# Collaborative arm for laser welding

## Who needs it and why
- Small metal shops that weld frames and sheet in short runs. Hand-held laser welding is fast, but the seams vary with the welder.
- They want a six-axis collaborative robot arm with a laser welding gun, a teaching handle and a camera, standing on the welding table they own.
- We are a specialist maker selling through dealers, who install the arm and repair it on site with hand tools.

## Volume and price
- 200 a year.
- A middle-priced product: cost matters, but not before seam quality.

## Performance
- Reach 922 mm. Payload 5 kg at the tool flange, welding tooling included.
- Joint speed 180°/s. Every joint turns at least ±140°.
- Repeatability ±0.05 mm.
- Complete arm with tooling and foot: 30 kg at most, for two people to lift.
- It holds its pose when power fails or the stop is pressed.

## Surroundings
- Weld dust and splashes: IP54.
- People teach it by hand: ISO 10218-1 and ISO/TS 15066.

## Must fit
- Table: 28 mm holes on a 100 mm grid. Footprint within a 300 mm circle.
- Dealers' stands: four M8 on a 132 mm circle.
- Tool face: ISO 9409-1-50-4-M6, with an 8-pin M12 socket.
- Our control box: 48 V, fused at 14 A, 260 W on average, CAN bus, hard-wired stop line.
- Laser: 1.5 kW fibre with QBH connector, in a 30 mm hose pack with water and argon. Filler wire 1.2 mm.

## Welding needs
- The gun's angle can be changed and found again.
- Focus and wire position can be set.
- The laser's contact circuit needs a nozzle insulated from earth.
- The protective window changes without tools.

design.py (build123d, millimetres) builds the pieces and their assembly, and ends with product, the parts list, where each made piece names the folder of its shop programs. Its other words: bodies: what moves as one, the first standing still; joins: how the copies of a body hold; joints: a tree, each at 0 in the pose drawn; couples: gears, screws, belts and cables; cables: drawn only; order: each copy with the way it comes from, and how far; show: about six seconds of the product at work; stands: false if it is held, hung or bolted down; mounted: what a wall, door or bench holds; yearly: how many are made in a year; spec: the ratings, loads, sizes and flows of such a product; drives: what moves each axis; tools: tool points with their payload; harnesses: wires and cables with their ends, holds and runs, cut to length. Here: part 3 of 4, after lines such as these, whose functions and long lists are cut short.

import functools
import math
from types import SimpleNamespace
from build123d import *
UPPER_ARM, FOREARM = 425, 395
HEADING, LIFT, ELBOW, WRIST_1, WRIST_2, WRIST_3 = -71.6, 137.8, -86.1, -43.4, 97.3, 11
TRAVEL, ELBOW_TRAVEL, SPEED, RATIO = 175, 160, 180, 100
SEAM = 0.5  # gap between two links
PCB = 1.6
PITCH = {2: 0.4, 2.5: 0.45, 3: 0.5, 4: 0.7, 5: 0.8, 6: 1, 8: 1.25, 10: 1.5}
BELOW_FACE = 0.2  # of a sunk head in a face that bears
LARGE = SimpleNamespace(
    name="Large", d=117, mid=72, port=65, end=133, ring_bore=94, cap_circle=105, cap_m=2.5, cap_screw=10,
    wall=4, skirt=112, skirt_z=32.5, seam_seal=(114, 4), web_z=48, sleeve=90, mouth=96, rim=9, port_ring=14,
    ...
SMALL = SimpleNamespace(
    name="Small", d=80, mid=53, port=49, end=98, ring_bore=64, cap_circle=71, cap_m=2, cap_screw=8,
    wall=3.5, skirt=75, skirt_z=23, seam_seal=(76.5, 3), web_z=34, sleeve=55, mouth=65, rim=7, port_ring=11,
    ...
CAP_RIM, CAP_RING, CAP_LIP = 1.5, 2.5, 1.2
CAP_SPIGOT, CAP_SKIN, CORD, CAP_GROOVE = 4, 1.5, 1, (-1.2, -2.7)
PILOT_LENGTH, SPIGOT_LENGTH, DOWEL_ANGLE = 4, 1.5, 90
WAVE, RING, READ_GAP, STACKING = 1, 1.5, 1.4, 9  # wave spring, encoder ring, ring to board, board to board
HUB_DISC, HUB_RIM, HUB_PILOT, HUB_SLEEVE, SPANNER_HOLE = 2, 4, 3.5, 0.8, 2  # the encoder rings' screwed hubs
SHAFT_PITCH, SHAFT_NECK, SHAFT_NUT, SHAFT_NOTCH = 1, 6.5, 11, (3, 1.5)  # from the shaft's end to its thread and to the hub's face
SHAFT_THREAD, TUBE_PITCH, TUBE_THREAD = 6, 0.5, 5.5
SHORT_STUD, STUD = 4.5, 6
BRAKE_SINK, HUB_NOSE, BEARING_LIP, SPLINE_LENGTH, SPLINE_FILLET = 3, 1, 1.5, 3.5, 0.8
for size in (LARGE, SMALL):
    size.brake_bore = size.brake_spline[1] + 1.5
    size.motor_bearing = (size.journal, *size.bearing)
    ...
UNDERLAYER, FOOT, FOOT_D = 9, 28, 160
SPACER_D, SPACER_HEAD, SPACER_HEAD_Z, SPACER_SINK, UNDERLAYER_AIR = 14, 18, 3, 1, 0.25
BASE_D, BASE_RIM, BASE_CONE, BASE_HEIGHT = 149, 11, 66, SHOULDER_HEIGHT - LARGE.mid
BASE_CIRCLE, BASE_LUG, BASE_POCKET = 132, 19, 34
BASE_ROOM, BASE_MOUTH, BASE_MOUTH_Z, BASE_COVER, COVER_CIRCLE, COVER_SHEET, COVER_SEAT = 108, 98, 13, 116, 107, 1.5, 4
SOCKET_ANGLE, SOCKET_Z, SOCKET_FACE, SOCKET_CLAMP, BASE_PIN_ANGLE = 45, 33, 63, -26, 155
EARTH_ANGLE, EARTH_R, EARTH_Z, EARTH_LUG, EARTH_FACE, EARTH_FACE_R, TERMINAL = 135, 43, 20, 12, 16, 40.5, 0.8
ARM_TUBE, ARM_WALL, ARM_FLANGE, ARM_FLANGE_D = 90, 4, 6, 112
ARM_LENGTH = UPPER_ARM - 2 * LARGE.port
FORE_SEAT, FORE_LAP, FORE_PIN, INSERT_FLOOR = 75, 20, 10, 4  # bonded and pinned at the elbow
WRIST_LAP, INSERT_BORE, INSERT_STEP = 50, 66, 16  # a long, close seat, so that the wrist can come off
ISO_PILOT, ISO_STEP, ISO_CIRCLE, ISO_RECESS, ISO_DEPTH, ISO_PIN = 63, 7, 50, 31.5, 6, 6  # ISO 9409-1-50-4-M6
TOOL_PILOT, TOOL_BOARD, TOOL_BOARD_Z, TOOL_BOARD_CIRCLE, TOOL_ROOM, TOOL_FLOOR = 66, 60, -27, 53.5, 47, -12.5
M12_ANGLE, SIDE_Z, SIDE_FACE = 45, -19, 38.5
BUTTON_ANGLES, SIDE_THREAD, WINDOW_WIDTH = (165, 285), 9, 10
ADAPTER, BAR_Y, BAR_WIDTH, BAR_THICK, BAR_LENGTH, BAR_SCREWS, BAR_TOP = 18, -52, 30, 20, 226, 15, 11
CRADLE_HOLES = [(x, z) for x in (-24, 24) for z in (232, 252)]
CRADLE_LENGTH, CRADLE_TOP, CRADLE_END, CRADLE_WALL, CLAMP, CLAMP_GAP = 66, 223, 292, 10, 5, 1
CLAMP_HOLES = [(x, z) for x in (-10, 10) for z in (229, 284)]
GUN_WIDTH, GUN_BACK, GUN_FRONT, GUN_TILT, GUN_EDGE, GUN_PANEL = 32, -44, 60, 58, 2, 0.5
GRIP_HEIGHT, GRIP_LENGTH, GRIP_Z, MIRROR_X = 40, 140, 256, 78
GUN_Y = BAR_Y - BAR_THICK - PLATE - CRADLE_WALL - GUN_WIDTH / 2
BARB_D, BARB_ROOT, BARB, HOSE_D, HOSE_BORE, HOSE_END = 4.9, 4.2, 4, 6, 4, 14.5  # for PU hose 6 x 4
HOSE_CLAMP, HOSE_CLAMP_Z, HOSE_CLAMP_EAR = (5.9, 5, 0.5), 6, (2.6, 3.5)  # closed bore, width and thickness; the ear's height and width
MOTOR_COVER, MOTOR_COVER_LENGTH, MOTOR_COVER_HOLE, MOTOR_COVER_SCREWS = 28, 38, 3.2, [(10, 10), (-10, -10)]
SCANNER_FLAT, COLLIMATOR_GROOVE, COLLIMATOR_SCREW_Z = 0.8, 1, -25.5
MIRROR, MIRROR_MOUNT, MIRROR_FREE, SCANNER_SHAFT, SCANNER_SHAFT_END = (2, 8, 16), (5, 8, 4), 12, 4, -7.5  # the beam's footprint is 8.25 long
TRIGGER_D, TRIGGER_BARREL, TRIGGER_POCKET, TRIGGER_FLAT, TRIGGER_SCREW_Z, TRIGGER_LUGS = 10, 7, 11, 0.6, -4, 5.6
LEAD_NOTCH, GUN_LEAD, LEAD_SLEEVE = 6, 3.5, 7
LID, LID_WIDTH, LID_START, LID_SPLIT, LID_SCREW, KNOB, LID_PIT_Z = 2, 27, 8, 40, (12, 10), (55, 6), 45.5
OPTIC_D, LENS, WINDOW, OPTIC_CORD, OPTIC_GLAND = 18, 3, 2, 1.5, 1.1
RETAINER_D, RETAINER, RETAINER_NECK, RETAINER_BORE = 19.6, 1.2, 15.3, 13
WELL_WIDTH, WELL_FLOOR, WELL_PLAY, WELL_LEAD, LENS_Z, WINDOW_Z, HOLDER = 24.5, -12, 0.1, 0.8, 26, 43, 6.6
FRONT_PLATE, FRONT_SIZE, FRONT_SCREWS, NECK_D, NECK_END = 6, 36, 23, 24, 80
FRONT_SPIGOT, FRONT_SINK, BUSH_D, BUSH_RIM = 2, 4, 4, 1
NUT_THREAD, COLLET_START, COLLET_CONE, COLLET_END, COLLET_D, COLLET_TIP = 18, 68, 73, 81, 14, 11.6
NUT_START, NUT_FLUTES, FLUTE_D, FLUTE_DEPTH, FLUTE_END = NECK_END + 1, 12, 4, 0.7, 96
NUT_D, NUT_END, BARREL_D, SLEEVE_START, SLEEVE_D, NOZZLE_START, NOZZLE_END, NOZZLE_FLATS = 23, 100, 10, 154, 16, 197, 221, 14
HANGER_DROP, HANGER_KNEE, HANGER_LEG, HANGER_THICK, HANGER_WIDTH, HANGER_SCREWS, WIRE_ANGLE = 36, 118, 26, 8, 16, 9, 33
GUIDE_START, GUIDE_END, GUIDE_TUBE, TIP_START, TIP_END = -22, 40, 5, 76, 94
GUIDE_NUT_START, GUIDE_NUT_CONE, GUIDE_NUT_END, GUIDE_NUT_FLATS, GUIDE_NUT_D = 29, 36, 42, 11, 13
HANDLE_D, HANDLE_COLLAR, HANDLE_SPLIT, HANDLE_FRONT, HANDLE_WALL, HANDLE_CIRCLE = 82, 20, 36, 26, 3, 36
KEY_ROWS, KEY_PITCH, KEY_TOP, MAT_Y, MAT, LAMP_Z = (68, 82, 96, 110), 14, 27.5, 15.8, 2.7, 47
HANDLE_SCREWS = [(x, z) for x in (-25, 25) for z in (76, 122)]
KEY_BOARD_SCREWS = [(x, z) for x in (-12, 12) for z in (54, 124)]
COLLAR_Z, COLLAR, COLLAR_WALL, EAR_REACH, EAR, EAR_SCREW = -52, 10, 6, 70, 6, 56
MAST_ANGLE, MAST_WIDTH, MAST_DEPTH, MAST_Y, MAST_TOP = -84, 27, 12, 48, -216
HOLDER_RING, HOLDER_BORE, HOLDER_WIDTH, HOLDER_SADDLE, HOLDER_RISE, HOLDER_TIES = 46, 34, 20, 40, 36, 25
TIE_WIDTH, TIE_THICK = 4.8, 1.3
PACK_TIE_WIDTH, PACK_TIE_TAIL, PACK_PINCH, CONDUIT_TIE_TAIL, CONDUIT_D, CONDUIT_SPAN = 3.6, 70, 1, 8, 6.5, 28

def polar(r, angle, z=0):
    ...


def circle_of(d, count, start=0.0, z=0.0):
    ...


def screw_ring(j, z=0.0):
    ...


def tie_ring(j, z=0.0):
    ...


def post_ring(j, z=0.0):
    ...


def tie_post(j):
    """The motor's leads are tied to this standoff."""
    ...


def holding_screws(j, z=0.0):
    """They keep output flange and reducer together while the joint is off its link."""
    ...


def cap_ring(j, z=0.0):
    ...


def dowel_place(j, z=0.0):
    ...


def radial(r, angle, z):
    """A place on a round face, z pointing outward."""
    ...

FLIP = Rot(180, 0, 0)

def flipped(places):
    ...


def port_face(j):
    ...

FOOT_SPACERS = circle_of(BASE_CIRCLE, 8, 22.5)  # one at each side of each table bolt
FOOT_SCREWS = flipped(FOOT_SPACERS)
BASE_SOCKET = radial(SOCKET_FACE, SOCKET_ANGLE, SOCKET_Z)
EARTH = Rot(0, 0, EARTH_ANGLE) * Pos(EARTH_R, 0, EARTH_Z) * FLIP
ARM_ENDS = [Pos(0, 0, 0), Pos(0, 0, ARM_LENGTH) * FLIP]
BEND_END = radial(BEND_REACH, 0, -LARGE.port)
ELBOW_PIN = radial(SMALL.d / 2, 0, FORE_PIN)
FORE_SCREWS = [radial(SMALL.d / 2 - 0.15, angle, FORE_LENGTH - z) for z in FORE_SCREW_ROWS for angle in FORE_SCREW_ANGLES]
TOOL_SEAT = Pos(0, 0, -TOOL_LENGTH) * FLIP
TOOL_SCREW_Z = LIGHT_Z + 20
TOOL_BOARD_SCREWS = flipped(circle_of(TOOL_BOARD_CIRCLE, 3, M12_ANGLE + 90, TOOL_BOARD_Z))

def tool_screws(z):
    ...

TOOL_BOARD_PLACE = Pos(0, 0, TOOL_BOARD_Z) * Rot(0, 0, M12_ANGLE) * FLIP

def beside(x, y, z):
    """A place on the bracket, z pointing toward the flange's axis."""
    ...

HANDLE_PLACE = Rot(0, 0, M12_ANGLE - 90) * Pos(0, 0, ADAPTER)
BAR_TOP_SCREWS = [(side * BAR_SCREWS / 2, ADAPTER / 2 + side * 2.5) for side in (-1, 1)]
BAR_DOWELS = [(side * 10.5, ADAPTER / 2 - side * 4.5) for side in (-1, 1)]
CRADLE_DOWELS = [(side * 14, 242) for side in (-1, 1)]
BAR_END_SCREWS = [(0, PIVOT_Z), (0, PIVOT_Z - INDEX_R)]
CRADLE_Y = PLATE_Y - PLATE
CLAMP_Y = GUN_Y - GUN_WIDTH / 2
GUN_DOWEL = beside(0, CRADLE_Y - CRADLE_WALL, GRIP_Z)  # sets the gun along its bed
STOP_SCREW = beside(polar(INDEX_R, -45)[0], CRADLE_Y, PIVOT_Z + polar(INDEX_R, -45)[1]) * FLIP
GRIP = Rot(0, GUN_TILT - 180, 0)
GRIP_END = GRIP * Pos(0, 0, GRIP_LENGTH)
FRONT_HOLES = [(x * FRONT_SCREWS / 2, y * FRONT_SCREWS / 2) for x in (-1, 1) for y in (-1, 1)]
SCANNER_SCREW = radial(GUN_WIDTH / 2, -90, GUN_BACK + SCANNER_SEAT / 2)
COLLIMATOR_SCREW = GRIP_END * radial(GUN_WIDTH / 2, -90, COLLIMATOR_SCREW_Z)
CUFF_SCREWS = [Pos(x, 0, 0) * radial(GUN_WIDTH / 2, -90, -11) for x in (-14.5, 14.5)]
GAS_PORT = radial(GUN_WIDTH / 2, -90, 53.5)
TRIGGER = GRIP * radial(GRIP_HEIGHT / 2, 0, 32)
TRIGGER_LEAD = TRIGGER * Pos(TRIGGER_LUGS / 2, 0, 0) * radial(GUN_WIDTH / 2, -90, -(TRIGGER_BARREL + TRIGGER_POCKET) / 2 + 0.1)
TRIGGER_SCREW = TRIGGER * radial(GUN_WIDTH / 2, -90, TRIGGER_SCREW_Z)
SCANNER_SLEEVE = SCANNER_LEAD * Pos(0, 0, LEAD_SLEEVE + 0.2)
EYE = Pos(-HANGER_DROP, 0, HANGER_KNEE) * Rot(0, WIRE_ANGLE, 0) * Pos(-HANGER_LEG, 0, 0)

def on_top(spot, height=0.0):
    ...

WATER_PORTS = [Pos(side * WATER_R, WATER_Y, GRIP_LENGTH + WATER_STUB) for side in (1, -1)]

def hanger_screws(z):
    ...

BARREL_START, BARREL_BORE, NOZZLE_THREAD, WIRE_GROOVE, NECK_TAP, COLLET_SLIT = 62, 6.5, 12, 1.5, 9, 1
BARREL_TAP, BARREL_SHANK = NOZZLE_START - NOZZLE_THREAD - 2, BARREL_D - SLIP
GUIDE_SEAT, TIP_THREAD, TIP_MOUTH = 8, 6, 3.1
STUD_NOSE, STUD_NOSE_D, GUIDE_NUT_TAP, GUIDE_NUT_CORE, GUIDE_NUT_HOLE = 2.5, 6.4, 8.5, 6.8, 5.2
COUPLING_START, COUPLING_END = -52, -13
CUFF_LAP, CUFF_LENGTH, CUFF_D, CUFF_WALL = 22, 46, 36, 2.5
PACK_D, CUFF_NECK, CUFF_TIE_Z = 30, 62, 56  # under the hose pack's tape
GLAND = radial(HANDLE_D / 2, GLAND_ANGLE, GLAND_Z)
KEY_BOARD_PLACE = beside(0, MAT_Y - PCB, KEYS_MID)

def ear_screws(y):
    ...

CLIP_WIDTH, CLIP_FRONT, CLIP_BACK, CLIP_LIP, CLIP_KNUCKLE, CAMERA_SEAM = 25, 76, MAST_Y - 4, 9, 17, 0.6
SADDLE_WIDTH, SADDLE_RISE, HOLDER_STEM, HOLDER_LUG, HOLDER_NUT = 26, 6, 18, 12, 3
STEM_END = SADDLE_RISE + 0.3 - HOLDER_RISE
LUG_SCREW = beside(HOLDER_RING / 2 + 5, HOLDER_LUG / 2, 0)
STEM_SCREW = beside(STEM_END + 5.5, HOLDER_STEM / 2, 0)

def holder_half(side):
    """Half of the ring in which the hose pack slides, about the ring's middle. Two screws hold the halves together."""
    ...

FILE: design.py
def make_hose_holder(tube):
    half = holder_half(-1)
    with BuildPart() as holder:
        with BuildSketch():
            RectangleRounded(tube + 2 * SADDLE_RISE, SADDLE_WIDTH, 4)
            Rectangle(tube, tube, align=(Align.MIN, Align.CENTER), mode=Mode.INTERSECT)
        extrude(amount=HOLDER_SADDLE / 2, both=True)
        Box(tube / 2 + HOLDER_RISE + STEM_END, HOLDER_STEM / 2, HOLDER_WIDTH, align=(Align.MIN, Align.MAX, Align.CENTER))
        add(Pos(tube / 2 + HOLDER_RISE, 0, 0) * half)
        Cylinder(tube / 2, 100, mode=Mode.SUBTRACT)
    return holder.part


def make_holder_tie(tube):
    """Drawn tight round the tube and the holder's saddle."""
    r, corner = tube / 2, Vector(tube / 2 + SADDLE_RISE - 4, SADDLE_WIDTH / 2 - 4)
    leaves = math.degrees(math.atan2(corner.Y, corner.X) + math.acos((r - 4) / corner.length))
    with BuildPart() as tie:
        with BuildSketch():
            for grow, mode in ((TIE_THICK, Mode.ADD), (0, Mode.SUBTRACT)):
                a, b = Vector(polar(r + grow, leaves)), corner + Vector(polar(4 + grow, leaves))
                top = corner.X + 4 + grow
                with BuildLine():
                    ThreePointArc(a, (-r - grow, 0), (a.X, -a.Y))
                    Line((a.X, -a.Y), (b.X, -b.Y))
                    RadiusArc((b.X, -b.Y), (top, -corner.Y), -4 - grow)
                    Line((top, -corner.Y), (top, corner.Y))
                    RadiusArc((top, corner.Y), b, -4 - grow)
                    Line(b, a)
                make_face(mode=mode)
        extrude(amount=TIE_WIDTH / 2, both=True)
        with Locations((r + SADDLE_RISE + 3, 0)):
            Box(5, 8, TIE_WIDTH)
    return tie.part


def make_pack_tie(tail, conduit=False):
    """Drawn tight into the hose pack's cloth sleeve, with or without the wire conduit; head and tail point along x."""
    loop = PACK_D - PACK_PINCH
    reach = CONDUIT_SPAN + CONDUIT_D / 2 if conduit else loop / 2
    with BuildPart() as tie:
        with BuildSketch():
            for grow, mode in ((TIE_THICK, Mode.ADD), (0, Mode.SUBTRACT)):
                Circle(loop / 2 + grow, mode=mode)
                if conduit:
                    leaves = math.degrees(math.acos((loop - CONDUIT_D) / 2 / CONDUIT_SPAN))
                    (x0, y0, _), (x1, y1, _) = polar(loop / 2 + grow, leaves), polar(CONDUIT_D / 2 + grow, leaves)
                    Polygon((x0, -y0), (CONDUIT_SPAN + x1, -y1), (CONDUIT_SPAN + x1, y1), (x0, y0), align=None, mode=mode)
                    with Locations((CONDUIT_SPAN, 0)):
                        Circle(CONDUIT_D / 2 + grow, mode=mode)
            with Locations((reach + TIE_THICK / 2, 0)):
                Rectangle(4, 5, align=(Align.MIN, Align.CENTER))
                Rectangle(tail, TIE_THICK, align=(Align.MIN, Align.CENTER))
        extrude(amount=PACK_TIE_WIDTH / 2, both=True)
    return tie.part


# ================================================================ where the axes lie
def turned(angle):
    return Rot(0, 0, angle)


def point(frame, x=0.0, y=0.0, z=0.0):
    return [round(v, 3) for v in (frame * Pos(x, y, z)).position]


def way(frame, x=0.0, y=0.0, z=1.0):
    return [round(v, 6) for v in ((frame * Pos(x, y, z)).position - frame.position).normalized()]

# OUTPUT[n] is the face that takes joint n's output flange, HOUSING[n] the frame of its housing.
BASE = Pos(0, 0, UNDERLAYER + FOOT)
OUTPUT, HOUSING = {}, {}
OUTPUT[1] = BASE * Pos(0, 0, BASE_HEIGHT)
HOUSING[1] = OUTPUT[1] * turned(HEADING - 90)
OUTPUT[2] = HOUSING[1] * port_face(LARGE)
HOUSING[2] = OUTPUT[2] * turned(LIFT + 90)
ARM = HOUSING[2] * port_face(LARGE)
HOUSING[3] = HOUSING[2] * Pos(UPPER_ARM, 0, 0) * turned(180)
OUTPUT[3] = HOUSING[3] * turned(ELBOW - 180)
FORE = OUTPUT[3] * BEND_END
HOUSING[4] = OUTPUT[3] * Pos(FOREARM, 0, SMALL.mid - LARGE.port) * Rot(0, 180, 0)
OUTPUT[4] = HOUSING[4] * turned(180 - WRIST_1)
HOUSING[5] = OUTPUT[4] * port_face(SMALL).inverse()
OUTPUT[5] = HOUSING[5] * turned(180 - WRIST_2)
HOUSING[6] = OUTPUT[5] * port_face(SMALL).inverse()
OUTPUT[6] = HOUSING[6] * turned(180 - WRIST_3)
TOOL = OUTPUT[6] * TOOL_SEAT.inverse()
GUN = TOOL * Pos(MIRROR_X, GUN_Y, GRIP_Z) * Rot(0, 90 - GUN_TILT, 0)
HANDLE = TOOL * HANDLE_PLACE
MAST = TOOL * turned(MAST_ANGLE)
PLUG = TOOL * radial(SIDE_FACE, M12_ANGLE, SIDE_Z) * turned(-55)
CLIP = GUN * Pos(-HANGER_DROP, 0, 81) * Rot(0, GUN_TILT - 90 + 2, 0)
# hose holders: body, tube, its diameter, place
HOLDERS = [("upper arm", "Upper arm tube-1", ARM_TUBE, ARM * Pos(0, 0, 184) * turned(137)),
           ("forearm", "Forearm tube-1", SMALL.d, FORE * Pos(0, 0, 88) * turned(77)),
           ("forearm", "Forearm tube-1", SMALL.d, FORE * Pos(0, 0, 192) * turned(40))]
HOLDER_EYES = [at * Pos(d / 2 + HOLDER_RISE, 0, 0) for _, _, d, at in HOLDERS[1:]]
PACK_TIE = HOLDER_EYES[0] * Pos(0, 0, -55) * turned(50)
CONDUIT_TIE = TOOL * Pos(-172, GUN_Y, 186) * Rot(0, 170, 0)

# joint: name, size, body of its housing, body of its output, body nearer the base, angle from the middle of its travel, travel
AXES = {1: ("base", LARGE, "shoulder", "base", "base", HEADING - SOCKET_ANGLE + 180, TRAVEL),
        2: ("shoulder", LARGE, "upper arm", "shoulder", "shoulder", LIFT - 90, TRAVEL),
        3: ("elbow", LARGE, "upper arm", "forearm", "upper arm", ELBOW, ELBOW_TRAVEL),
        4: ("wrist 1", SMALL, "forearm", "first wrist link", "forearm", -WRIST_1, TRAVEL),
        5: ("wrist 2", SMALL, "first wrist link", "second wrist link", "first wrist link", -WRIST_2, TRAVEL),
        6: ("wrist 3", SMALL, "second wrist link", "tool", "second wrist link", -WRIST_3, TRAVEL)}

# ================================================================ parts list
WHITE, ORANGE, BRIGHT, BLACK = "#e4e2d8 paint", "#f0401c paint", "aluminium", "#1c1c20 plastic"
WROUGHT, CAST = "aluminium 6061-T6", "aluminium A356"
PIECES, PLACES, BODIES, JOINS = {}, {}, {"base": []}, []


def made(name, material, finish, **more):
    PIECES[name] = {"folder": name.lower().replace(" ", "_"), "material": material, "finish": finish, **more}


def bought(name, sold_as, material, finish, grams, **more):
    PIECES[name] = {"bought": sold_as, "material": material, "finish": finish, "grams": grams, **more}


def thread(male, d, start, length, pitch=None):
    """It runs from a place along that place's -z."""
    return {"male": male, "d": d, "pitch": pitch or PITCH[d], "from": point(start), "to": point(start, z=-length)}


def level(z):
    return Pos(0, 0, z)


for j, pick in ((LARGE, 0), (SMALL, 1)):
    gear = f"strain wave reducer, hat type {j.gear}, {RATIO} to 1, {(140, 14)[pick]} N m mean, {(204, 36)[pick]} N m peak, with crossed roller bearing"
    motor = f"frameless torque motor {j.stator} x {j.stack}, bore {j.rotor_bore}, 48 V, {j.motor} N m, {j.amps} A, with a 10k NTC in the winding"
    brake = f"spring-applied brake {(2, 0.32)[pick]} N m, 48 V {j.brake_watts} W, {j.brake[0]} x {j.brake[1]}, disc with spline {j.brake_spline[0]} x {j.brake_spline[1]}, without hub"
    lip = "low-friction PTFE-faced lip"
    made(f"{j.name} housing", CAST, WHITE)
    made(f"{j.name} cap", WROUGHT, WHITE)
    made(f"{j.name} cap ring", WROUGHT, ORANGE)
    for part in ("output flange", "seal plate", "rear plate"):
        made(f"{j.name} {part}", WROUGHT, BRIGHT)
    made(f"{j.name} cable tube", "alloy steel 42CrMo4", "zinc steel", threads=[thread(True, j.tube_bearing[0], level(j.tube_end), TUBE_THREAD, TUBE_PITCH)])
    made(f"{j.name} motor shaft", "alloy steel 42CrMo4", "bright steel", threads=[thread(True, j.journal, level(j.shaft_end - SHAFT_NECK), SHAFT_THREAD, SHAFT_PITCH)])
    made(f"{j.name} brake hub", "alloy steel 42CrMo4", "bright steel")
    made(f"{j.name} motor encoder hub", WROUGHT, BRIGHT, threads=[thread(False, j.journal, level(-SHAFT_NUT) * FLIP, SHAFT_THREAD, SHAFT_PITCH)])
    made(f"{j.name} output encoder hub", WROUGHT, BRIGHT, threads=[thread(False, j.tube_bearing[0], level(HUB_PILOT) * FLIP, j.tube_end - j.shaft_end - HUB_PILOT, TUBE_PITCH)])
    made(f"{j.name} encoder board", "FR4", "green")
    made(f"{j.name} drive board", "FR4", "green")
    bought(f"{j.name} flexspline", gear, "alloy steel", "bright steel", (120, 40)[pick])
    bought(f"{j.name} roller outer ring", gear, "bearing steel", "grey steel", (480, 150)[pick], threads=[thread(False, j.cam_m, at, 2.5 * j.m) for at in holding_screws(j, j.brim_z)])
    bought(f"{j.name} roller inner ring", gear, "bearing steel", "grey steel", (430, 120)[pick], threads=[thread(False, j.m, at, 2.5 * j.m) for at in tie_ring(j, j.inner_z)])
    bought(f"{j.name} circular spline", gear, "ductile iron", "blackened steel", (210, 55)[pick])
    bought(f"{j.name} wave generator", gear, "alloy steel", "bright steel", (150, 30)[pick])
    bought(f"{j.name} stator", motor, "laminated silicon steel", "steel", (242, 63)[pick])
    bought(f"{j.name} winding", motor, "copper, potted", "copper", (135, 42)[pick])
    bought(f"{j.name} rotor", motor, "steel ring with neodymium magnets", "nickel", (163, 38)[pick])
    bought(f"{j.name} brake body", brake, "mild steel S235", "zinc steel", (240, 50)[pick])
    bought(f"{j.name} brake armature", brake, "mild steel S235", "grey steel", (35, 10)[pick])
    bought(f"{j.name} brake disc", brake, "steel with bonded linings", "black", (15, 3)[pick])
    for part, grams in (("inner", (10, 3)), ("outer", (15, 5))):
        bought(f"{j.name} bearing {part} ring", ("thin section ball bearing 6806-2RS, 30 x 42 x 7", "BEARING 6802")[pick], "bearing steel", "bright steel", grams[pick])
    for part, grams in (("inner", (2.4, 0.4)), ("outer", (3.5, 0.6))):
        bought(f"{j.name} tube bearing {part} ring", ("thin section ball bearing 6704-ZZ, 20 x 27 x 4", "miniature ball bearing MR128-ZZ, 8 x 12 x 3.5")[pick], "bearing steel", "bright steel", grams[pick])
    bought(f"{j.name} wave spring", f"wave spring washer for a {j.bearing[0]} mm bearing, free height 2, {j.preload} N at {WAVE}", "spring steel", "blackened steel", (0.8, 0.4)[pick])
    bought(f"{j.name} front seal", f"rotary shaft seal {j.track} x {j.front_seal[0]} x {j.front_seal[1]}, {lip}", "rubber NBR", "black rubber", (5, 1)[pick])
    bought(f"{j.name} rear seal", f"rotary shaft seal {j.land} x {j.rear_seal[0]} x {j.rear_seal[1]}, {lip}", "rubber NBR", "black rubber", (9, 2)[pick])
    bought(f"{j.name} seam seal", f"thin section lip seal {j.gear_d} x {j.seam_seal[0]} x {j.seam_seal[1]}", "rubber NBR", "dark grey rubber", (3, 2)[pick])
    for part in ("motor", "output"):
        bought(f"{j.name} {part} encoder ring", f"magnetic encoder ring {j.encoder_bore} x {j.encoder} x {RING}, {j.pole_pairs} and {j.pole_pairs - 1} pole pairs", "steel with bonded ferrite", "black", (9, 4)[pick])
    for part, length, stud in (("long", j.post, SHORT_STUD), ("short", STACKING, STUD)):
        bought(f"{j.name} {part} standoff", f"male-female hexagon standoff M{j.post_m} x {length} + {stud}, {j.post_flats} across flats, brass", "brass", "brass", round(0.2 * length, 1),
               threads=[thread(True, j.post_m, level(0), stud), thread(False, j.post_m, level(length), STUD)])
    bought(f"{j.name} cap seal", f"O-ring {j.mouth - 2} x {CORD}", "rubber NBR", "black rubber", 0.3)
for name, j, bundle in (("Large", LARGE, LARGE.bundle), ("Elbow", LARGE, SMALL.bundle), ("Small", SMALL, SMALL.bundle)):
    bought(f"{name} tube bush", f"slit rubber cable bush for {bundle} mm, hole {j.tube_bore}", "rubber EPDM", "black rubber", 1.8 if j is LARGE else 0.2)
    bought(f"{name} board grommet", f"slit rubber grommet for {bundle} mm, hole {j.grommet}, panel {PCB}", "rubber EPDM", "black rubber", 0.5 if j is LARGE else 0.2)
for name in ("Stacking header", "Stacking socket"):
    bought(name, f"board-to-board {name.split()[1]}, 2 x 4, pitch 1.27", "LCP", "black plastic", 0.2)

made("Underlayer", "PETG", "#f0481c plastic")
made("Foot spacer", "alloy steel 42CrMo4", "zinc steel")
for name in ("Base", "Upper arm tube", "Elbow bend"):
    made(name, CAST, WHITE)
for name in ("Forearm tube", "Tool ring"):
    made(name, WROUGHT, WHITE)
for name in ("Foot plate", "Tube insert", "Tool flange", "Adapter", "Side bar", "Angle plate", "Cradle", "Clamp plate", "Gun body", "Motor cover", "Lens holder", "Window drawer", "Hanger"):
    made(name, WROUGHT, BRIGHT)
made("Base cover", "aluminium 5052-H32", BRIGHT)
made("Band", "silicone", "#77787e rubber")
made("Light ring", "acrylic", "#dfe6e2 plastic")
made("Lamp window", "acrylic", "#38506a plastic")
made("Key mat", "silicone", "#c9c4b8 rubber")
made("Hose cuff", "PA12", "#6c7078 plastic")
for name in ("Tool board", "Key board"):
    made(name, "FR4", "green")
for name in ("Handle", "Handle cover", "Upper arm hose holder", "Forearm hose holder", "Hose holder cap"):
    made(name, "PA12", BLACK)
for name in ("Camera mast", "Collar strap"):
    made(name, "PETG", "#2a2a30 plastic")
made("Water tube", "copper", "copper")
made("Water nipple", "brass C360", "brass")
made("Optic retainer", "PTFE", "white plastic")
made("Insulator", "phenolic laminate", "#2a2420 plastic")
made("Front plate", WROUGHT, BRIGHT, threads=[thread(False, NUT_THREAD, level(NECK_END), NECK_TAP, 1)])
made("Barrel", "stainless steel 420", "stainless steel", threads=[thread(False, BARREL_D, level(NOZZLE_START), NOZZLE_START - BARREL_TAP, 1)])
made("Collet", "brass C360", "brass")
made("Lock nut", WROUGHT, BRIGHT, threads=[thread(True, NUT_THREAD, level(NUT_START - 2), NUT_START - 2 - COLLET_CONE, 1)])
made("Nozzle", "copper", "copper", threads=[thread(True, BARREL_D, level(NOZZLE_START - 2), NOZZLE_THREAD - 2, 1)])
made("Guide stud", "stainless steel 420", "stainless steel", threads=[thread(True, 8, level(GUIDE_END - STUD_NOSE), GUIDE_END - STUD_NOSE - GUIDE_START)])
made("Guide nut", "stainless steel 304", "stainless steel", threads=[thread(False, 8, level(GUIDE_NUT_START) * FLIP, GUIDE_NUT_TAP)])
made("Guide tube", "stainless steel 420", "stainless steel", threads=[thread(False, 4, level(TIP_START), TIP_THREAD + 1, 0.5)])
made("Wire tip", "copper", "copper", threads=[thread(True, 4, level(TIP_START - 1.5), TIP_THREAD - 1.5, 0.5)])
bought("Arm socket", "circular connector M23, 8 pins (7 and earth), panel, 63 V 10 A a pin, with cable clamp", "brass, nickel plated", "nickel", 45, threads=[thread(True, 20, level(0), 11, 1.5)])
bought("Tool socket", "circular connector M12 A, 8 pins, panel, 30 V 2 A, with leads", "brass, nickel plated", "nickel", 12, threads=[thread(True, 12, level(0), 7, 1), thread(False, 12, level(9), 7.5, 1)])
bought("Tool plug", "circular cable plug M12 A, 8 pins, angled, 30 V 2 A", "TPU", "black plastic", 16, threads=[thread(True, 12, level(9), 7, 1)])
bought("Teach button", "sealed push button M8, momentary, 24 V 0.2 A", "stainless steel", "stainless steel", 4, threads=[thread(True, 8, level(0), 7, 0.75)])
bought("Scanner", f"galvanometer scanner 20 mm with wobble mirror, clear face {MIRROR_FREE} x {MIRROR[1]}, 15 V 5 W", "steel", "blackened steel", 55)
bought("Collimator", "fibre collimator f 40, beam 4 mm, with QBH connector, 1.5 kW", "stainless steel", "stainless steel", 120)
bought("Focus lens", "fused silica lens 18 x 3, f 190", "glass", "clear", 1.7)
bought("Protective window", "fused silica window 18 x 2", "glass", "clear", 1.1)
bought("Optic seal", "O-ring 15 x 1.5", "rubber FKM", "black rubber", 0.2)
bought("Insulating bush", "insulating shoulder washer for M3, hole 4, glass-filled", "PPS", "black plastic", 0.1)
bought("Lead sleeve", f"rubber cable sleeve for {GUN_LEAD} mm, hole {LEAD_NOTCH}", "rubber EPDM", "black rubber", 0.2)
bought("Cuff tie", "cable tie 4.8 x 160, nylon, 220 N", "PA66", "#6c7078 plastic", 1, flexible=True)
bought("Thumb screw", "knurled thumb screw M3 x 6", "stainless steel", "stainless steel", 3, threads=[thread(True, 3, level(0), 6)])
bought("Trigger", f"push-in trigger button 15 mm, plain barrel {TRIGGER_D} with a flat, 24 V 0.1 A, with solder lugs", "PA6", "black plastic", 3)
bought("Water hose end", f"PU hose {HOSE_D} x {HOSE_BORE}, 10 bar", "TPU", "#2f6fc0 plastic", 0.3, flexible=True)
bought("Hose clamp", "stepless one-ear hose clamp, 5.8 to 7.0, band 5 x 0.5", "stainless steel", "stainless steel", 0.6)
for name in ("Pack tie", "Conduit tie"):
    bought(name, f"cable tie {PACK_TIE_WIDTH} x 200, nylon, 180 N", "PA66", "black plastic", 1, flexible=True)
bought("Gas elbow", "push-in elbow M5 for 4 mm hose", "PBT", "black plastic", 5, threads=[thread(True, 5, level(0), 4)])
bought("Conduit coupling", "wire conduit coupling M8", "brass, nickel plated", "nickel", 28, threads=[thread(False, 8, level(COUPLING_END), COUPLING_END - GUIDE_START)])
bought("Contact clip", "insulated crocodile clip 96 mm", "steel in PVC", "#a51c2c plastic", 35)
bought("Webcam", "USB webcam 720p with clip, 5 V 1 W", "ABS", "#303034 plastic", 75)
bought("Camera tie", "cable tie 2.5 x 200, nylon, 80 N", "PA66", "black plastic", 0.5, flexible=True)
for name in ("Upper arm tie", "Forearm tie"):
    bought(name, "cable tie 4.8 x 370, nylon, 220 N" if name[0] == "U" else "cable tie 4.8 x 300, nylon, 220 N", "PA66", "black plastic", 2, flexible=True)


# ================================================================ copies and the order in which they go together
def put(name, body, *places):
    """Adds copies of a piece to a body and gives their names."""
    names = []
    for place in places:
        PLACES.setdefault(name, []).append(place)
        names.append(f"{name}-{len(PLACES[name])}")
    BODIES.setdefault(body, []).extend(names)
    return names


def standard(kind, size, body, frame, places):
    norm = {"Screw": "ISO4762", "Button screw": "ISO7380", "Sunk screw": "ISO10642", "Set screw": "ISO4026", "Tapping screw": "TAPPING", "Dowel": "ISO2338", "Nut": "ISO4032"}[kind]
    PIECES[f"{kind} {size}"] = {"bought": f"{norm} {size}"}
    return put(f"{kind} {size}", body, *[frame * at for at in places])


def step(copies, frame, travel=40):
    """The copies come in along the frame's z."""
    return {"put": copies, "from": way(frame), "travel": travel}


def two_moves(copies, frame, first, second):
    """A way in that turns a corner, told from its end: two shifts in the frame."""
    return {"put": copies, "path": [[round(v, 3) for v in (frame * Pos(*shift)).position - frame.position] for shift in (first, second)]}


def screws(m, length, body, frame, places, kind="Screw", travel=None):
    return step(standard(kind, f"{'' if kind == 'Tapping screw' else 'M'}{m}x{length}", body, frame, places), frame * places[0], travel or length + 100)


def join(how, first, second):
    JOINS.extend([a, b, how] for a in first for b in second)
    return first


def dowel(j, body, face, link):
    pin = standard("Dowel", f"{j.dowel}x{2 * j.dowel + 2}", body, face, [dowel_place(j, -j.dowel - 2)])
    return step(join("press", pin, link), face, 20)


GROUPS, WIRE_GRIPS = [], {}


def group(name, steps):
    GROUPS.append({"group": name, "steps": steps})
    return ["@" + name]


def part_of(n, name):
    return f"{AXES[n][1].name} {name}-{(n - 1) % 3 + 1}"


def rubber_of(n, name):
    """The elbow's bush and grommet are bored for the wrists' thinner wires."""
    return f"{'Elbow' if n == 3 else AXES[n][1].name} {name}"


def build_joint(n, link):
    """Steps that build joint n. Its screws are class 12.9 and get threadlocker; the faces round the grease get flange sealant.
    The front bearing is pressed onto the loose shaft by its inner ring. Two guide studs in the reducer's threads
    line up seal plate, housing and rear plate, and keep the stator off the magnets.
    The encoders' hubs get low-strength threadlocker, so that a joint that won't turn unscrews from its cap down to its mounting screws."""
    # A joint is built, run in and calibrated on a dummy link. It goes on and off the arm whole: with its cap off it is jogged from screw to screw,
    # and a ball-ended key reaches each through the housing's access hole. Here it is built straight on its link
    _, j, case, driven, *_ = AXES[n]
    H, O, rotor = HOUSING[n], OUTPUT[n], f"J{n} rotor"

    def on(body, name, z=0.0):
        return put(f"{j.name} {name}", body, (O if body == driven else H) * level(z))

    def bearing(body, z):
        return on(body, "bearing outer ring", z) + on(rotor, "bearing inner ring", z)

    def encoder(body, side, ring_z, face):
        hub = on(body, f"{side} encoder hub", j.shaft_end)
        return step(group(f"J{n} {side} encoder", [{"put": hub}, step(join("glue", on(body, f"{side} encoder ring", ring_z), hub), face, 10)]), H, far)

    flange, shaft, housing = on(driven, "output flange"), on(rotor, "motor shaft"), on(case, "housing")
    tube, seal_plate = join("glue", on(driven, "cable tube"), flange), on(case, "seal plate")
    front, rear = bearing(driven, j.front_z), bearing(case, j.rear_z)
    join("press", front[1:], shaft)
    reader, board = on(case, "encoder board", j.reader_z), on(case, "drive board", j.board_z)
    stack, tube_bearing_z = H * Pos(0, -stacking_radius(j), j.reader_z + PCB), j.shaft_end - j.tube_bearing[2]
    bush, grommet = put(rubber_of(n, "tube bush"), driven, O * level(-PILOT_LENGTH) * FLIP), put(rubber_of(n, "board grommet"), case, H * level(j.board_z))
    WIRE_GRIPS[n], far = grommet + bush, j.end + 20
    output = group(f"J{n} output", [
        {"put": flange}, step(tube, O), step(join("press", bush, tube), O * FLIP),
        step(join("press", on(driven, "front seal", j.shaft_z + 0.7), flange), O, far),
        step(on(driven, "flexspline") + on(driven, "roller outer ring") + on(case, "roller inner ring") + on(case, "circular spline"), O, far),
        screws(j.cam_m, j.hold_screw, driven, O, holding_screws(j, BELOW_FACE), "Sunk screw", 25)])
    sealed = group(f"J{n} seal plate", [{"put": seal_plate}, step(join("press", put(f"{j.name} rear seal", case, H * level(j.spline_z + j.rear_seal[1]) * FLIP), seal_plate), H * FLIP)])
    spindle = group(f"J{n} shaft", [
        {"put": shaft}, step(on(rotor, "wave generator"), H * FLIP), screws(j.cam_m, j.cam_screw, rotor, H, flipped(circle_of(j.cam_circle, 4, 45, j.inner_z))),
        step(front, H * FLIP), step(sealed, H, far), step(join("glue", on(rotor, "rotor"), shaft), H, far)])
    return [
        dowel(j, driven, O, [link]),
        step(output, O),
        screws(j.m, j.screw, driven, O, screw_ring(j, j.outer_z)),
        step(on(driven, "wave spring", j.front_z - WAVE), O, far),
        step(spindle, H, far),
        step(group(f"J{n} housing", [{"put": housing}, step(join("glue", on(case, "stator"), housing) + on(case, "winding"), H * FLIP, far),
                                     step(join("press", put(f"{j.name} seam seal", case, H * level(SEAM + j.seam_seal[1]) * FLIP), housing), H * FLIP)]), H, far),
        step(on(case, "rear plate"), H, far),
        step(rear, H, far),
        screws(j.m, j.tie_screw, case, H, tie_ring(j, j.plate_z)),
        step(on(rotor, "brake hub", j.plate_z + HUB_NOSE), H, far),
        step(on(case, "brake body", j.plate_z) + on(case, "brake armature", j.plate_z) + on(rotor, "brake disc", j.plate_z), H, far),
        screws(j.brake_m, j.brake_screw, case, H, circle_of(j.brake_circle, 3, 0, j.plate_z + j.brake[1] - BRAKE_SINK)),
        encoder(rotor, "motor", j.shaft_end - RING, H),
        step(on(rotor, "tube bearing outer ring", tube_bearing_z) + on(driven, "tube bearing inner ring", tube_bearing_z), H, far),
        step(put(f"{j.name} long standoff", case, *[H * at for at in (*post_ring(j, j.plate_z), tie_post(j))]), H, far),
        step(group(f"J{n} encoder board", [{"put": reader}, step(join("solder", put("Stacking header", case, stack), reader), H, 10)]), H, far),
        encoder(driven, "output", j.tube_end - HUB_DISC - RING, H * FLIP),
        step(put(f"{j.name} short standoff", case, *[H * at for at in post_ring(j, j.reader_z + PCB)]), H, far),
        step(group(f"J{n} drive board", [{"put": board}, step(join("solder", put("Stacking socket", case, stack * level(STACKING / 2)), board), H * FLIP, 10),
                                         step(grommet, H, 15)]), H, far),
        screws(j.post_m, 5, case, H, post_ring(j, j.board_z + PCB))]


def stacking_radius(j):
    return (j.encoder + j.encoder_board) / 4


def close_joint(n):
    _, j, case, *_ = AXES[n]
    top = HOUSING[n] * level(j.end)
    cap = [{"put": put(f"{j.name} cap", case, top)}, {"put": put(f"{j.name} cap seal", case, top * level(sum(CAP_GROOVE) / 2)), "in_place": "opened"}]
    return [step(group(f"J{n} cap", cap), top, 20), step(put(f"{j.name} cap ring", case, top * level(CAP_RIM)), top, 20),
            screws(j.cap_m, j.cap_screw, case, top, cap_ring(j, CAP_RIM + CAP_RING), "Sunk screw", 25)]


def build_foot():
    plate = put("Foot plate", "base", level(UNDERLAYER))
    base = [{"put": put("Base", "base", BASE)}, step(put("Arm socket", "base", BASE * BASE_SOCKET), BASE * BASE_SOCKET),
            screws(4, 8, "base", BASE, [EARTH * level(TERMINAL)], travel=40), step(put("Base cover", "base", BASE * level(COVER_SEAT - COVER_SHEET)), FLIP),
            screws(3, 6, "base", BASE, flipped(circle_of(COVER_CIRCLE, 4, 0, COVER_SEAT - COVER_SHEET)), "Button screw")]
    foot = [{"put": plate}, step(put("Underlayer", "base", level(0)), FLIP), step(put("Foot spacer", "base", *FOOT_SPACERS), FLIP),
            screws(5, 16, "base", level(SPACER_SINK), FOOT_SCREWS, "Sunk screw"),
            step(join("press", standard("Dowel", "8x18", "base", BASE, circle_of(BASE_CIRCLE, 2, BASE_PIN_ANGLE, -10)), plate), BASE)]
    return [{"put": group("foot", foot)}, step(group("base", base), BASE), screws(8, 35, "base", BASE, circle_of(BASE_CIRCLE, 4, 0, BASE_LUG))]


def build_forearm():
    face = HOUSING[4] * port_face(SMALL)
    insert, tube, bend = put("Tube insert", "forearm", face), put("Forearm tube", "forearm", FORE), put("Elbow bend", "forearm", OUTPUT[3])
    pin = join("press", standard("Dowel", "4x6", "forearm", FORE, [ELBOW_PIN * FLIP]), tube)
    bonded = group("bonded forearm", [{"put": bend}, step(join("glue", tube, bend), FORE), step(pin, FORE * ELBOW_PIN, 15)])
    return [dowel(SMALL, "forearm", face, [part_of(4, "housing")]), step(insert, face), screws(SMALL.m, 10, "forearm", face, screw_ring(SMALL, INSERT_FLOOR)),
            step(bonded, face), *[screws(3, 8, "forearm", FORE, [at], "Sunk screw", 15) for at in FORE_SCREWS]]


def build_tool_flange():
    flange = [{"put": put("Tool flange", "tool", TOOL)}, step(join("glue", put("Light ring", "tool", TOOL), ["Tool flange-1"]), TOOL * FLIP)]
    for name, angle in (("Tool socket", M12_ANGLE), *[("Teach button", a) for a in BUTTON_ANGLES]):
        at = TOOL * radial(SIDE_FACE, angle, SIDE_Z)
        flange.append(step(put(name, "tool", at), at))
    flange += [step(put("Tool board", "tool", TOOL * TOOL_BOARD_PLACE), TOOL * FLIP), screws(2.5, 6, "tool", TOOL * level(-PCB), TOOL_BOARD_SCREWS)]
    return [step(group("tool flange", flange), TOOL), screws(3, 25, "tool", TOOL, tool_screws(TOOL_SCREW_Z))]


def build_gun():
    def on(name, at=level(0)):
        return put(name, "tool", GUN * at)

    def cassette(holder, glass, z, thickness):
        face, tongue = z + HOLDER - OPTIC_GLAND, on(holder)
        return group(holder.lower(), [{"put": tongue}, step(on(glass, level(face - RETAINER - thickness)), GUN), step(join("press", on("Optic retainer", level(face - RETAINER)), tongue), GUN),
                                      step(on("Optic seal", level(face + (OPTIC_GLAND + WELL_PLAY / 2) / 2)), GUN)])

    def sleeve(at, seat):
        return step(join("glue", on("Lead sleeve", at), [seat]), GUN * at, 12)

    top, eye = GUN * Rot(0, 90, 0), GUN * EYE
    body, stud, tube = on("Gun body"), on("Guide stud", EYE), on("Guide tube", EYE)
    nuts = [standard("Nut", "M8", "tool", eye, [level(z)]) for z in (HANGER_THICK / 2, -HANGER_THICK / 2 - 6.8)]
    guide = group("wire guide", [{"put": stud}, step(nuts[0], eye, 50), step(join("glue", tube, stud), eye), step(on("Guide nut", EYE), eye, 50), step(on("Wire tip", EYE), eye)])
    feed = group("wire feed", [{"put": on("Hanger")}, step(guide, eye), step(nuts[1], eye * FLIP, 25), step(on("Conduit coupling", EYE), eye * FLIP, 20)])
    barrel = group("barrel", [{"put": on("Barrel")}, step(on("Lock nut"), GUN * FLIP, 45), step(join("clamp", on("Collet"), ["Barrel-1"]), GUN * FLIP), step(on("Nozzle"), GUN)])
    bushes = [Pos(x, y, GUN_FRONT + FRONT_PLATE - FRONT_SINK) for x, y in FRONT_HOLES]
    front = group("gun front", [{"put": on("Front plate")}, step(barrel, GUN), step(feed, top * FLIP), screws(3, 12, "tool", GUN, flipped(hanger_screws(GUN_FRONT)))])
    ports, cooler = [GUN * GRIP * port for port in WATER_PORTS], join("glue", on("Water tube", GRIP), body)
    nipples, hoses = put("Water nipple", "tool", *ports), put("Water hose end", "tool", *ports)
    clamps = put("Hose clamp", "tool", *[port * level(HOSE_CLAMP_Z) * turned(180 * k) for k, port in enumerate(ports)])  # their ears point outward, where the pincers reach
    for nipple, hose, clamp in zip(nipples, hoses, clamps):
        join("crimp", [clamp], join("press", [hose], [nipple]))
    cooler = group("water tube", [{"put": cooler}, step(join("solder", nipples, cooler), GUN * GRIP, 10)])
    return group("gun", [
        {"put": body}, step(cooler, GUN * SCANNER_SCREW, 12), step(hoses, GUN * GRIP, 20), step(clamps, GUN * GRIP, 20),
        step(on("Scanner"), GUN * FLIP, 70), screws(4, 6, "tool", GUN, [SCANNER_SCREW * level(-SCANNER_FLAT)], "Set screw"),
        step(on("Motor cover"), GUN * FLIP), screws(2.5, 40, "tool", GUN, [Pos(x, y, GUN_BACK - MOTOR_COVER_LENGTH + 3) * FLIP for x, y in MOTOR_COVER_SCREWS]),
        sleeve(SCANNER_SLEEVE, "Motor cover-1"),
        step(on("Collimator", GRIP_END), GUN * GRIP, 80), screws(4, 6, "tool", GUN, [COLLIMATOR_SCREW * level(-COLLIMATOR_GROOVE)], "Set screw"),
        step(on("Hose cuff", GRIP_END), GUN * GRIP, 60), screws(3, 6, "tool", GUN * GRIP_END, [at * level(CUFF_WALL) for at in CUFF_SCREWS], "Button screw"),
        {"put": join("tie", on("Cuff tie", GRIP_END * level(CUFF_TIE_Z)), ["Hose cuff-1"]), "in_place": "tied"},
        step(on("Trigger", TRIGGER), GUN * TRIGGER, 12), screws(3, 10, "tool", GUN, [TRIGGER_SCREW * level((TRIGGER_D - GUN_WIDTH) / 2 - TRIGGER_FLAT + 10)], "Set screw"),
        sleeve(TRIGGER_LEAD, "Gun body-1"), step(on("Gas elbow", GAS_PORT), GUN * GAS_PORT),
        step(cassette("Lens holder", "Focus lens", LENS_Z, LENS), top),
        screws(2.5, 6, "tool", GUN, on_top(LID_SCREW, LID)),
        step(cassette("Window drawer", "Protective window", WINDOW_Z, WINDOW), top),
        step(put("Thumb screw", "tool", *[GUN * at for at in on_top(KNOB, LID)]), top),
        step(on("Insulator"), GUN), step(front, GUN), step(put("Insulating bush", "tool", *[GUN * at for at in bushes]), GUN),
        screws(3, 10, "tool", GUN * level(BUSH_RIM), bushes, travel=200)])


def build_handle():
    front = HANDLE * beside(0, 0, 0)
    cover = put("Handle cover", "tool", HANDLE)
    keys = group("key cover", [{"put": cover}, step(join("glue", put("Lamp window", "tool", HANDLE * beside(0, HANDLE_FRONT - 4.2, LAMP_Z)), cover), front),
                               step(put("Key mat", "tool", HANDLE), front * FLIP), step(put("Key board", "tool", HANDLE * KEY_BOARD_PLACE), front * FLIP),
                               screws(2.9, 8, "tool", HANDLE, [beside(x, MAT_Y - PCB, z) * FLIP for x, z in KEY_BOARD_SCREWS], "Tapping screw")])
    return [step(put("Handle", "tool", HANDLE), HANDLE), screws(4, 12, "tool", HANDLE, circle_of(HANDLE_CIRCLE, 4, 45, 4), travel=160),
            step(put("Strain relief", "tool", HANDLE * GLAND), HANDLE * GLAND, 15), step(keys, front, 80),
            screws(2.9, 9.5, "tool", HANDLE, [beside(x, -3, z) * FLIP for x, z in HANDLE_SCREWS], "Tapping screw")]


bought("Strain relief", "rubber grommet with bend relief, for 4.5 mm cable, hole 7", "rubber EPDM", "black rubber", 1)

def build_tooling():
    outside = TOOL * beside(0, 0, 0) * FLIP
    adapter = put("Adapter", "tool", TOOL)
    cradle = put("Cradle", "tool", TOOL)

    def pins(size, seat, places, frame):
        return step(join("press", standard("Dowel", size, "tool", TOOL, places), seat), frame)

    pinned = group("cradle", [{"put": cradle}, pins("4x10", cradle, [beside(x, CRADLE_Y - 5, z) for x, z in CRADLE_DOWELS], outside * FLIP), pins("4x10", cradle, [GUN_DOWEL * level(-5)], outside)])
    bracket = group("bracket", [
        {"put": put("Angle plate", "tool", TOOL)}, step(put("Side bar", "tool", TOOL), outside * FLIP), screws(6, 20, "tool", TOOL, [beside(x, BAR_Y - 7, z) for x, z in BAR_END_SCREWS]),
        screws(6, 16, "tool", TOOL, [STOP_SCREW]),
        step(pinned, outside), screws(6, 12, "tool", TOOL, [beside(x, CRADLE_Y - CRADLE_WALL + 4.5, z) * FLIP for x, z in CRADLE_HOLES], "Button screw")])
    return [step(group("adapter", [{"put": adapter}, pins("6x12", adapter, [Pos(ISO_CIRCLE / 2, 0, -6)], TOOL * FLIP),
                                   pins("5x16", adapter, [beside(x, BAR_Y - 8, z) for x, z in BAR_DOWELS], outside)]), TOOL),
            screws(6, 16, "tool", TOOL, circle_of(ISO_CIRCLE, 4, 45, ADAPTER / 2)),
            *build_handle(),
            step(bracket, outside), screws(6, 25, "tool", TOOL, [beside(x, BAR_Y - BAR_TOP, z) * FLIP for x, z in BAR_TOP_SCREWS], "Button screw", 40),
            step(build_gun(), outside, 50), step(put("Clamp plate", "tool", TOOL * beside(0, CLAMP_Y, (CRADLE_TOP + CRADLE_END) / 2) * FLIP), outside),
            screws(4, 16, "tool", TOOL, [beside(x, CLAMP_Y - CLAMP, z) * FLIP for x, z in CLAMP_HOLES]),
            step(join("clamp", put("Contact clip", "tool", CLIP), ["Hanger-1"]), CLIP * Rot(0, -90, 0), 25),
            step(put("Tool plug", "tool", PLUG), PLUG)]


def build_camera():
    front = MAST * beside(0, 0, 0)
    link = AXES[6][2]
    mast, strap, camera = put("Camera mast", link, MAST), put("Collar strap", link, MAST * turned(180)), put("Webcam", link, MAST)
    ties = [put("Camera tie", link, MAST * Pos(0, (CLIP_FRONT + CLIP_BACK) / 2, MAST_TOP + z) * turned(angle)) for z, angle in ((2, 0), (5.5, 180))]
    return [step(mast, front, 60), two_moves(strap, MAST, (0, -25, 0), (0, 0, 120)),
            two_moves(standard("Nut", "M4", link, MAST, flipped(ear_screws(-EAR - CLAMP_GAP / 2))), MAST, (0, -8, 0), (0, 0, 120)),
            screws(4, 20, link, MAST, ear_screws(EAR + CLAMP_GAP / 2), "Button screw", 30), step(camera, MAST * FLIP),
            *[{"put": join("tie", tie, mast + camera), "in_place": "tied"} for tie in ties]]


def build_holders():
    steps = []
    for body, tube, d, at in HOLDERS:
        name = body.capitalize()
        holder = put(f"{name} hose holder", body, at)
        ties = put(f"{name} tie", body, *[at * level(side * HOLDER_TIES / 2) for side in (-1, 1)])
        eye = at * Pos(d / 2 + HOLDER_RISE, 0, 0)
        nuts = standard("Nut", "M4", body, eye, flipped([LUG_SCREW * level(-HOLDER_LUG), STEM_SCREW * level(HOLDER_NUT - HOLDER_STEM)]))
        steps += [step(holder, at * Rot(0, 90, 0), 20), {"put": join("tie", ties, holder + [tube]), "in_place": "tied"}, step(put("Hose holder cap", body, eye), eye * LUG_SCREW, 25),
                  screws(4, 16, body, eye, [LUG_SCREW], "Button screw", 25), screws(4, 20, body, eye, [STEM_SCREW], "Button screw", 25), step(nuts, eye * LUG_SCREW * FLIP, 12)]
    return steps + [{"put": put("Pack tie", "forearm", PACK_TIE) + put("Conduit tie", "tool", CONDUIT_TIE), "in_place": "tied"}]


def arm_screws(end):
    """Half a ring at a time, from beside the tube."""
    places = screw_ring(LARGE, ARM_FLANGE)
    return [two_moves(standard("Screw", f"M{LARGE.m}x14", "upper arm", ARM * end, [at for at in places if side * at.position.Y > 0]), ARM * end, (0, 0, 120), (0, side * 120, 0)) for side in (-1, 1)]


LINKS = {1: "Base-1", 2: part_of(1, "housing"), 3: "Elbow bend-1", 4: part_of(5, "housing"), 5: part_of(6, "housing"), 6: "Tool ring-1"}
JOINT_STEPS = {n: build_joint(n, link) for n, link in LINKS.items()}
OUTER_ARM = group("outer arm", [{"put": put("Tool ring", "tool", TOOL)}, *JOINT_STEPS[6], *JOINT_STEPS[5], *JOINT_STEPS[4], *build_forearm(), *JOINT_STEPS[3],
                                dowel(LARGE, "upper arm", HOUSING[3] * port_face(LARGE), [part_of(3, "housing")])])
STEPS = [*build_foot(), *JOINT_STEPS[1], *JOINT_STEPS[2],
         dowel(LARGE, "upper arm", ARM, [part_of(2, "housing")]), step(put("Upper arm tube", "upper arm", ARM), ARM),
         *arm_screws(ARM_ENDS[0]), step(OUTER_ARM, ARM), *arm_screws(ARM_ENDS[1]),
         # the bands are stretched onto the loose tube beforehand, and only slid over the flanges here
         {"put": join("press", put("Band", "upper arm", *[ARM * at for at in ARM_ENDS]), ["Upper arm tube-1"]), "in_place": "opened"},
         *build_tool_flange(), *[s for n in AXES for s in close_joint(n)], *build_camera(), *build_tooling(), *build_holders()]


# ================================================================ wiring
# Rails: 48 V from the control box, which holds the 14 A electronic fuse, through the arm socket, and on from drive board to drive board, on two wires and two pins a pole:
#   AWG18 as far as the elbow, whose board feeds the wrists' AWG24 through a 5 A fuse (J7). Each brake has a 0.5 A fuse, the tool's 24 V one of 2 A.
#   Each board makes its own 12 V, 1 A (gates, encoders) and 3.3 V; the encoder board makes 5 V, the tool board 24 V, 1.5 A for the tool socket.
# Earth: from the arm socket to a lug in the base. Bus: CAN, on a twisted pair in every link. A link's wires have no sleeve, and are gripped at both ends of each cable tube.
# Motors: three half bridges on the joint's drive board (J3), 13.5 A (15 at peak) in the large joints and 1.6 A (3 at peak) in the small ones.
#   Comparators on the three shunts open the bridge at 31 A (5 A), and so does a controller that is in reset or finds the winding (J6) or the transistors too hot.
# Brakes: two low-side switches in series on the same board (J4). Encoders: motor side and output side, by SPI through the stacking plug (J5).
# Teach buttons: tool board J3 and J4. Handle keys: RS-485 through the tool socket. Camera: USB, to the cell's computer.
# Stop: the button on the control box drops RUN (48 V, fused at 0.1 A) and opens the laser's interlock. Without RUN every gate driver shuts down and every brake's second switch opens,
#   whatever the firmware does and whatever the motors feed back. The box's braking chopper stays on the arm's side of its contactor, and each board clamps spikes.
# Fibre, gas, water, scanner, trigger and contact leads belong to the laser source and come through its hose pack.
LINK_NETS = (("RUN", "violet"), ("+48V", "red"), ("+48V", "red"), ("GND", "black"), ("GND", "black"), ("CANH", "yellow"), ("CANL", "green"))
CUT = {"Large motor": (40, 25), "Small motor": (34, 22), "Large thermistor": (32,), "Small thermistor": (29,), "Large brake": (50,), "Small brake": (45,),
       "Base link": (26, 127, 70, 19), "Earth": (59,), "Shoulder link": (26, 127, 70),
       "Upper arm link": (115, 205, 115), "Forearm link": (19, 127, 365, 86), "Wrist link 1": (16, 95, 55), "Wrist link 2": (16, 95, 55), "Tool link": (16, 95, 70),
       "Tool socket leads": (70,), "Teach button 1 leads": (70,), "Teach button 2 leads": (70,), "Handle cable": (122, 75), "Contact lead": (264,), "Gas hose": (120, 80, 110),
       "Scanner lead": (5.2, 90, 80, 110), "Trigger lead": (12.6, 78, 80, 110), "Water hose": (23,)}


def free(name, *stations):
    """A run through these ends, holds and points, with its cut lengths."""
    lengths, run = iter(CUT[name]), []
    for station in stations[:-1]:
        run += [station, next(lengths)] if isinstance(station, str) else [station]
    return run + [stations[-1]]


def socket(n, ref):
    """The plugs that come through the side port pass the boards whole, so that the arm parts there."""
    return {"board": part_of(n, "drive board"), "ref": ref, "fitted_in_place": ref != "J2", "keyed": "the link is one bus: either socket serves"}


def lead_end(copy, frame, by="lead", **more):
    """The wires leave along the frame's z."""
    return {"on": copy, "by": by, "at": point(frame), "out": way(frame), "row": way(frame, 0, 1, 0), **more}


def grip(copy, frame, z=0.0):
    return {"by": copy, "at": point(frame, z=z), "along": way(frame)}


def stuck(by, copy, frame):
    return {"by": by, "on": copy, "at": point(frame), "along": way(frame)}


def tube_grips(n):
    j, (grommet, bush) = AXES[n][1], WIRE_GRIPS[n]
    return {"grommet": grip(grommet, HOUSING[n], j.board_z + PCB / 2), "bush": grip(bush, OUTPUT[n], 1.5 - PILOT_LENGTH)}


def past_boards(n):
    j = AXES[n][1]
    return point(HOUSING[n], (j.sleeve + j.d - 2 * j.wall) / 4, 0, j.plate_z + 6)


def link(name, j, ends, holds, stations, amps, after, fused=False):
    """CANH and CANL are twisted into a pair first, with a lay of 20 mm, and the pair is then laid up loosely with the other five wires.
    It has no jacket, since a jacketed pair doesn't bear a joint's travel within one cable tube."""
    power, signal = ("AWG18 flex", "AWG22 flex") if j is LARGE else ("AWG24 flex", "AWG28 flex")
    kinds = {"+48V": (power, amps / 2), "GND": (power, amps / 2), "RUN": (signal, 0.05), **dict.fromkeys(("CANH", "CANL"), (f"{signal} twisted pair", 0.05))}
    first, last = ends
    wires = [["FUSED>" * (fused and net == "+48V") + net, f"{first}.{pin}", f"{last}.{pin}", f"{kinds[net][0]} {colour}", kinds[net][1]] for pin, (net, colour) in enumerate(LINK_NETS, 1)]
    return {"name": name, "after": after, "ends": ends, "holds": holds, "runs": [{"via": free(name, first, *stations, last), "cover": "twisted"}], "wires": wires}


def base_link():
    inlet = BASE * BASE_SOCKET
    harness = link("Base link", LARGE, {"drive": socket(1, "J1"), "inlet": lead_end("Arm socket-1", inlet * level(-7) * FLIP, "solder", pitch=1.4, after="Arm socket-1")},
                   {**tube_grips(1), "clamp": {**grip("Arm socket-1", inlet, SOCKET_CLAMP), "after": "Arm socket-1"}}, ["grommet", "bush", "clamp"], LARGE.link_amps, "@J1 drive board")
    harness["ends"]["earth"] = {"on": "Base-1", "by": "ring M4", "at": point(BASE * EARTH), "out": way(EARTH, -1, 0, 0), "row": way(EARTH), "after": "Arm socket-1"}
    harness["runs"].append(free("Earth", "clamp", "earth"))
    harness["wires"].append(["PE", "inlet.8", "earth.1", "1.5 mm2 green-yellow"])
    return harness


def motor_leads(n):
    j, H = AXES[n][1], HOUSING[n]
    size, bundle = ("AWG16 PTFE", 5.2) if j is LARGE else ("AWG24 PTFE", 3.3)
    coil_z, gap = j.stack_z + j.stack + 0.6 * j.coil_end, -(j.sleeve + j.d - 2 * j.wall) / 4
    post = f"{j.name} long standoff-{(n - 1) % 3 * 5 + 5}"
    return {"name": f"J{n} motor leads", "after": post, "holds": {"tie": {"tie": post, "at": point(H, -(j.tie_circle + j.post_flats + bundle) / 2, 0, j.reader_z - 3), "along": way(H)}},
            "ends": {"motor": lead_end(part_of(n, "winding"), H * radial(j.coil / 2, 180, coil_z)),
                     **{end: {**socket(n, ref), "after": f"@J{n} drive board"} for end, ref in (("drive", "J3"), ("thermistor", "J6"))}},
            "runs": [free(f"{j.name} motor", "motor", point(H, gap, 0, j.plate_z), "tie", "drive"),
                     free(f"{j.name} thermistor", "tie", point(H, j.board_notch[1] / 2 - j.board / 2, j.board_notch[0] / 4, j.board_z + PCB), "thermistor")],
            "wires": [*[[net, f"motor.{pin}", f"drive.{pin}", f"{size} {colour}", j.amps] for pin, (net, colour) in enumerate(zip("UVW", ("brown", "blue", "white")), 1)],
                      *[[net, f"motor.{pin + 3}", f"thermistor.{pin}", "AWG28 PTFE grey", 0.002] for pin, net in enumerate(("WINDING", "GND"), 1)]]}


def brake_leads(n):
    j, H = AXES[n][1], HOUSING[n]
    return {"name": f"J{n} brake leads", "after": f"@J{n} drive board",
            "ends": {"brake": lead_end(part_of(n, "brake body"), H * radial(j.brake[0] / 2, 202, j.plate_z + 7.5)), "drive": socket(n, "J4")},
            "runs": [free(f"{j.name} brake", "brake", point(H, -j.encoder_board / 2 - 1.5, -0.06 * j.board, j.board_z), "drive")],
            "wires": [[net, f"brake.{pin}", f"drive.{pin}", "AWG26 PTFE orange", round(j.brake_watts / 48, 2)] for pin, net in ((1, "COIL"), (2, "BRAKE"))]}


def tool_leads(name, copy, angle, ref, nets, amps):
    """Long enough to be plugged in while the board is held above its seat; the slack lies in a loop on the pocket's floor."""
    loop = [point(TOOL * turned(angle), x, y, TOOL_FLOOR - 3) for x, y in ((17, 4), (8, 10), (2, 0), (8, -11), (18, -9))]
    return {"name": name, "after": copy, "runs": [free(name, "case", *loop, "board")],
            "ends": {"case": lead_end(copy, TOOL * radial(SIDE_FACE - 7, angle, SIDE_Z) * FLIP, pitch=1), "board": {"board": "Tool board-1", "ref": ref, "fitted_in_place": True, "keyed": "by length"}},
            "wires": [[net, f"case.{pin}", f"board.{pin}", f"AWG26 PTFE {colour}", amps if net in ("+24V", "GND") else 0.01]
                      for pin, (net, colour) in enumerate(zip(nets, "white brown green yellow grey pink blue red".split()), 1)]}


def gun_side(x, z, aside=0):
    return point(TOOL, x, GUN_Y + aside, z)


def into_pack(aside):
    return {"by": "open", "body": "tool", "at": gun_side(-168, 266, aside), "out": way(TOOL, -0.3, 0, 1), "fitted_in_place": True}


def gun_line(name, end, bow, lane, aside, cable, **holds):
    """Along the gun's far side, taped to the clamp plate and to the cuff, and into the hose pack."""
    run = free(name, "gun", *holds, gun_side(*bow), "plate", "cuff", gun_side(-156, 284, aside - 7), "pack")
    holds["plate"] = stuck("tape", "Clamp plate-1", TOOL * Pos(-10, CLAMP_Y - CLAMP - cable["d"] / 2 - 0.4, GRIP_Z + lane) * Rot(0, -90, 0))
    holds["cuff"] = stuck("tape", "Hose cuff-1", GUN * GRIP_END * Pos(lane, -(CUFF_D + cable["d"]) / 2 - 0.4, CUFF_LENGTH / 2))
    return {"name": name, "after": end["on"], "ends": {"gun": end, "pack": into_pack(aside)}, "runs": [run], "cables": [{**cable, "from": "gun", "to": "pack"}],
            "holds": {key: {**hold, "after": hold.get("on", hold["by"])} for key, hold in holds.items()}}


HARNESSES = [
    *[leads(n) for n in AXES for leads in (motor_leads, brake_leads)],
    base_link(),
    link("Shoulder link", LARGE, {"upper": socket(2, "J1"), "lower": socket(1, "J2")}, tube_grips(2), ["grommet", "bush", past_boards(1)], LARGE.link_amps, "@J2 drive board"),
    link("Upper arm link", LARGE, {"lower": socket(2, "J2"), "upper": {**socket(3, "J2"), "after": "@outer arm"}},
         {f"dab {k}": stuck("glue", "Upper arm tube-1", ARM * Pos(ARM_WALL + 3.5 - ARM_TUBE / 2, 0, z)) for k, z in enumerate((50, ARM_LENGTH - 50), 1)},
         [past_boards(2), "dab 1", "dab 2", past_boards(3)], LARGE.link_amps, "Upper arm tube-1"),
    link("Forearm link", SMALL, {"elbow": socket(3, "J7"), "wrist": socket(4, "J2")},
         {**tube_grips(3), "dab": {**stuck("glue", "Tube insert-1", HOUSING[4] * port_face(SMALL) * Pos(2 - INSERT_BORE / 2, 0, 30)), "after": "Tube insert-1"}},
         ["grommet", "bush", point(FORE, z=-20), "dab", past_boards(4)], SMALL.link_amps, "@J3 drive board", fused=True),
    *[link(f"Wrist link {n - 3}", SMALL, {"inner": socket(n, "J1"), "outer": socket(n + 1, "J2")}, tube_grips(n), ["grommet", "bush", past_boards(n + 1)], amps, f"@J{n} drive board")
      for n, amps in ((4, 4.3), (5, 2.6))],
    link("Tool link", SMALL, {"wrist": socket(6, "J1"), "tool": {"board": "Tool board-1", "ref": "J1"}}, tube_grips(6),  # its loop lets the tool flange lift off
         ["grommet", "bush", *[point(TOOL * TOOL_BOARD_PLACE, x, y, 8) for x, y in ((9, 2), (18, -6), (10, -16), (0, -8))]], 0.9, "@J6 drive board"),
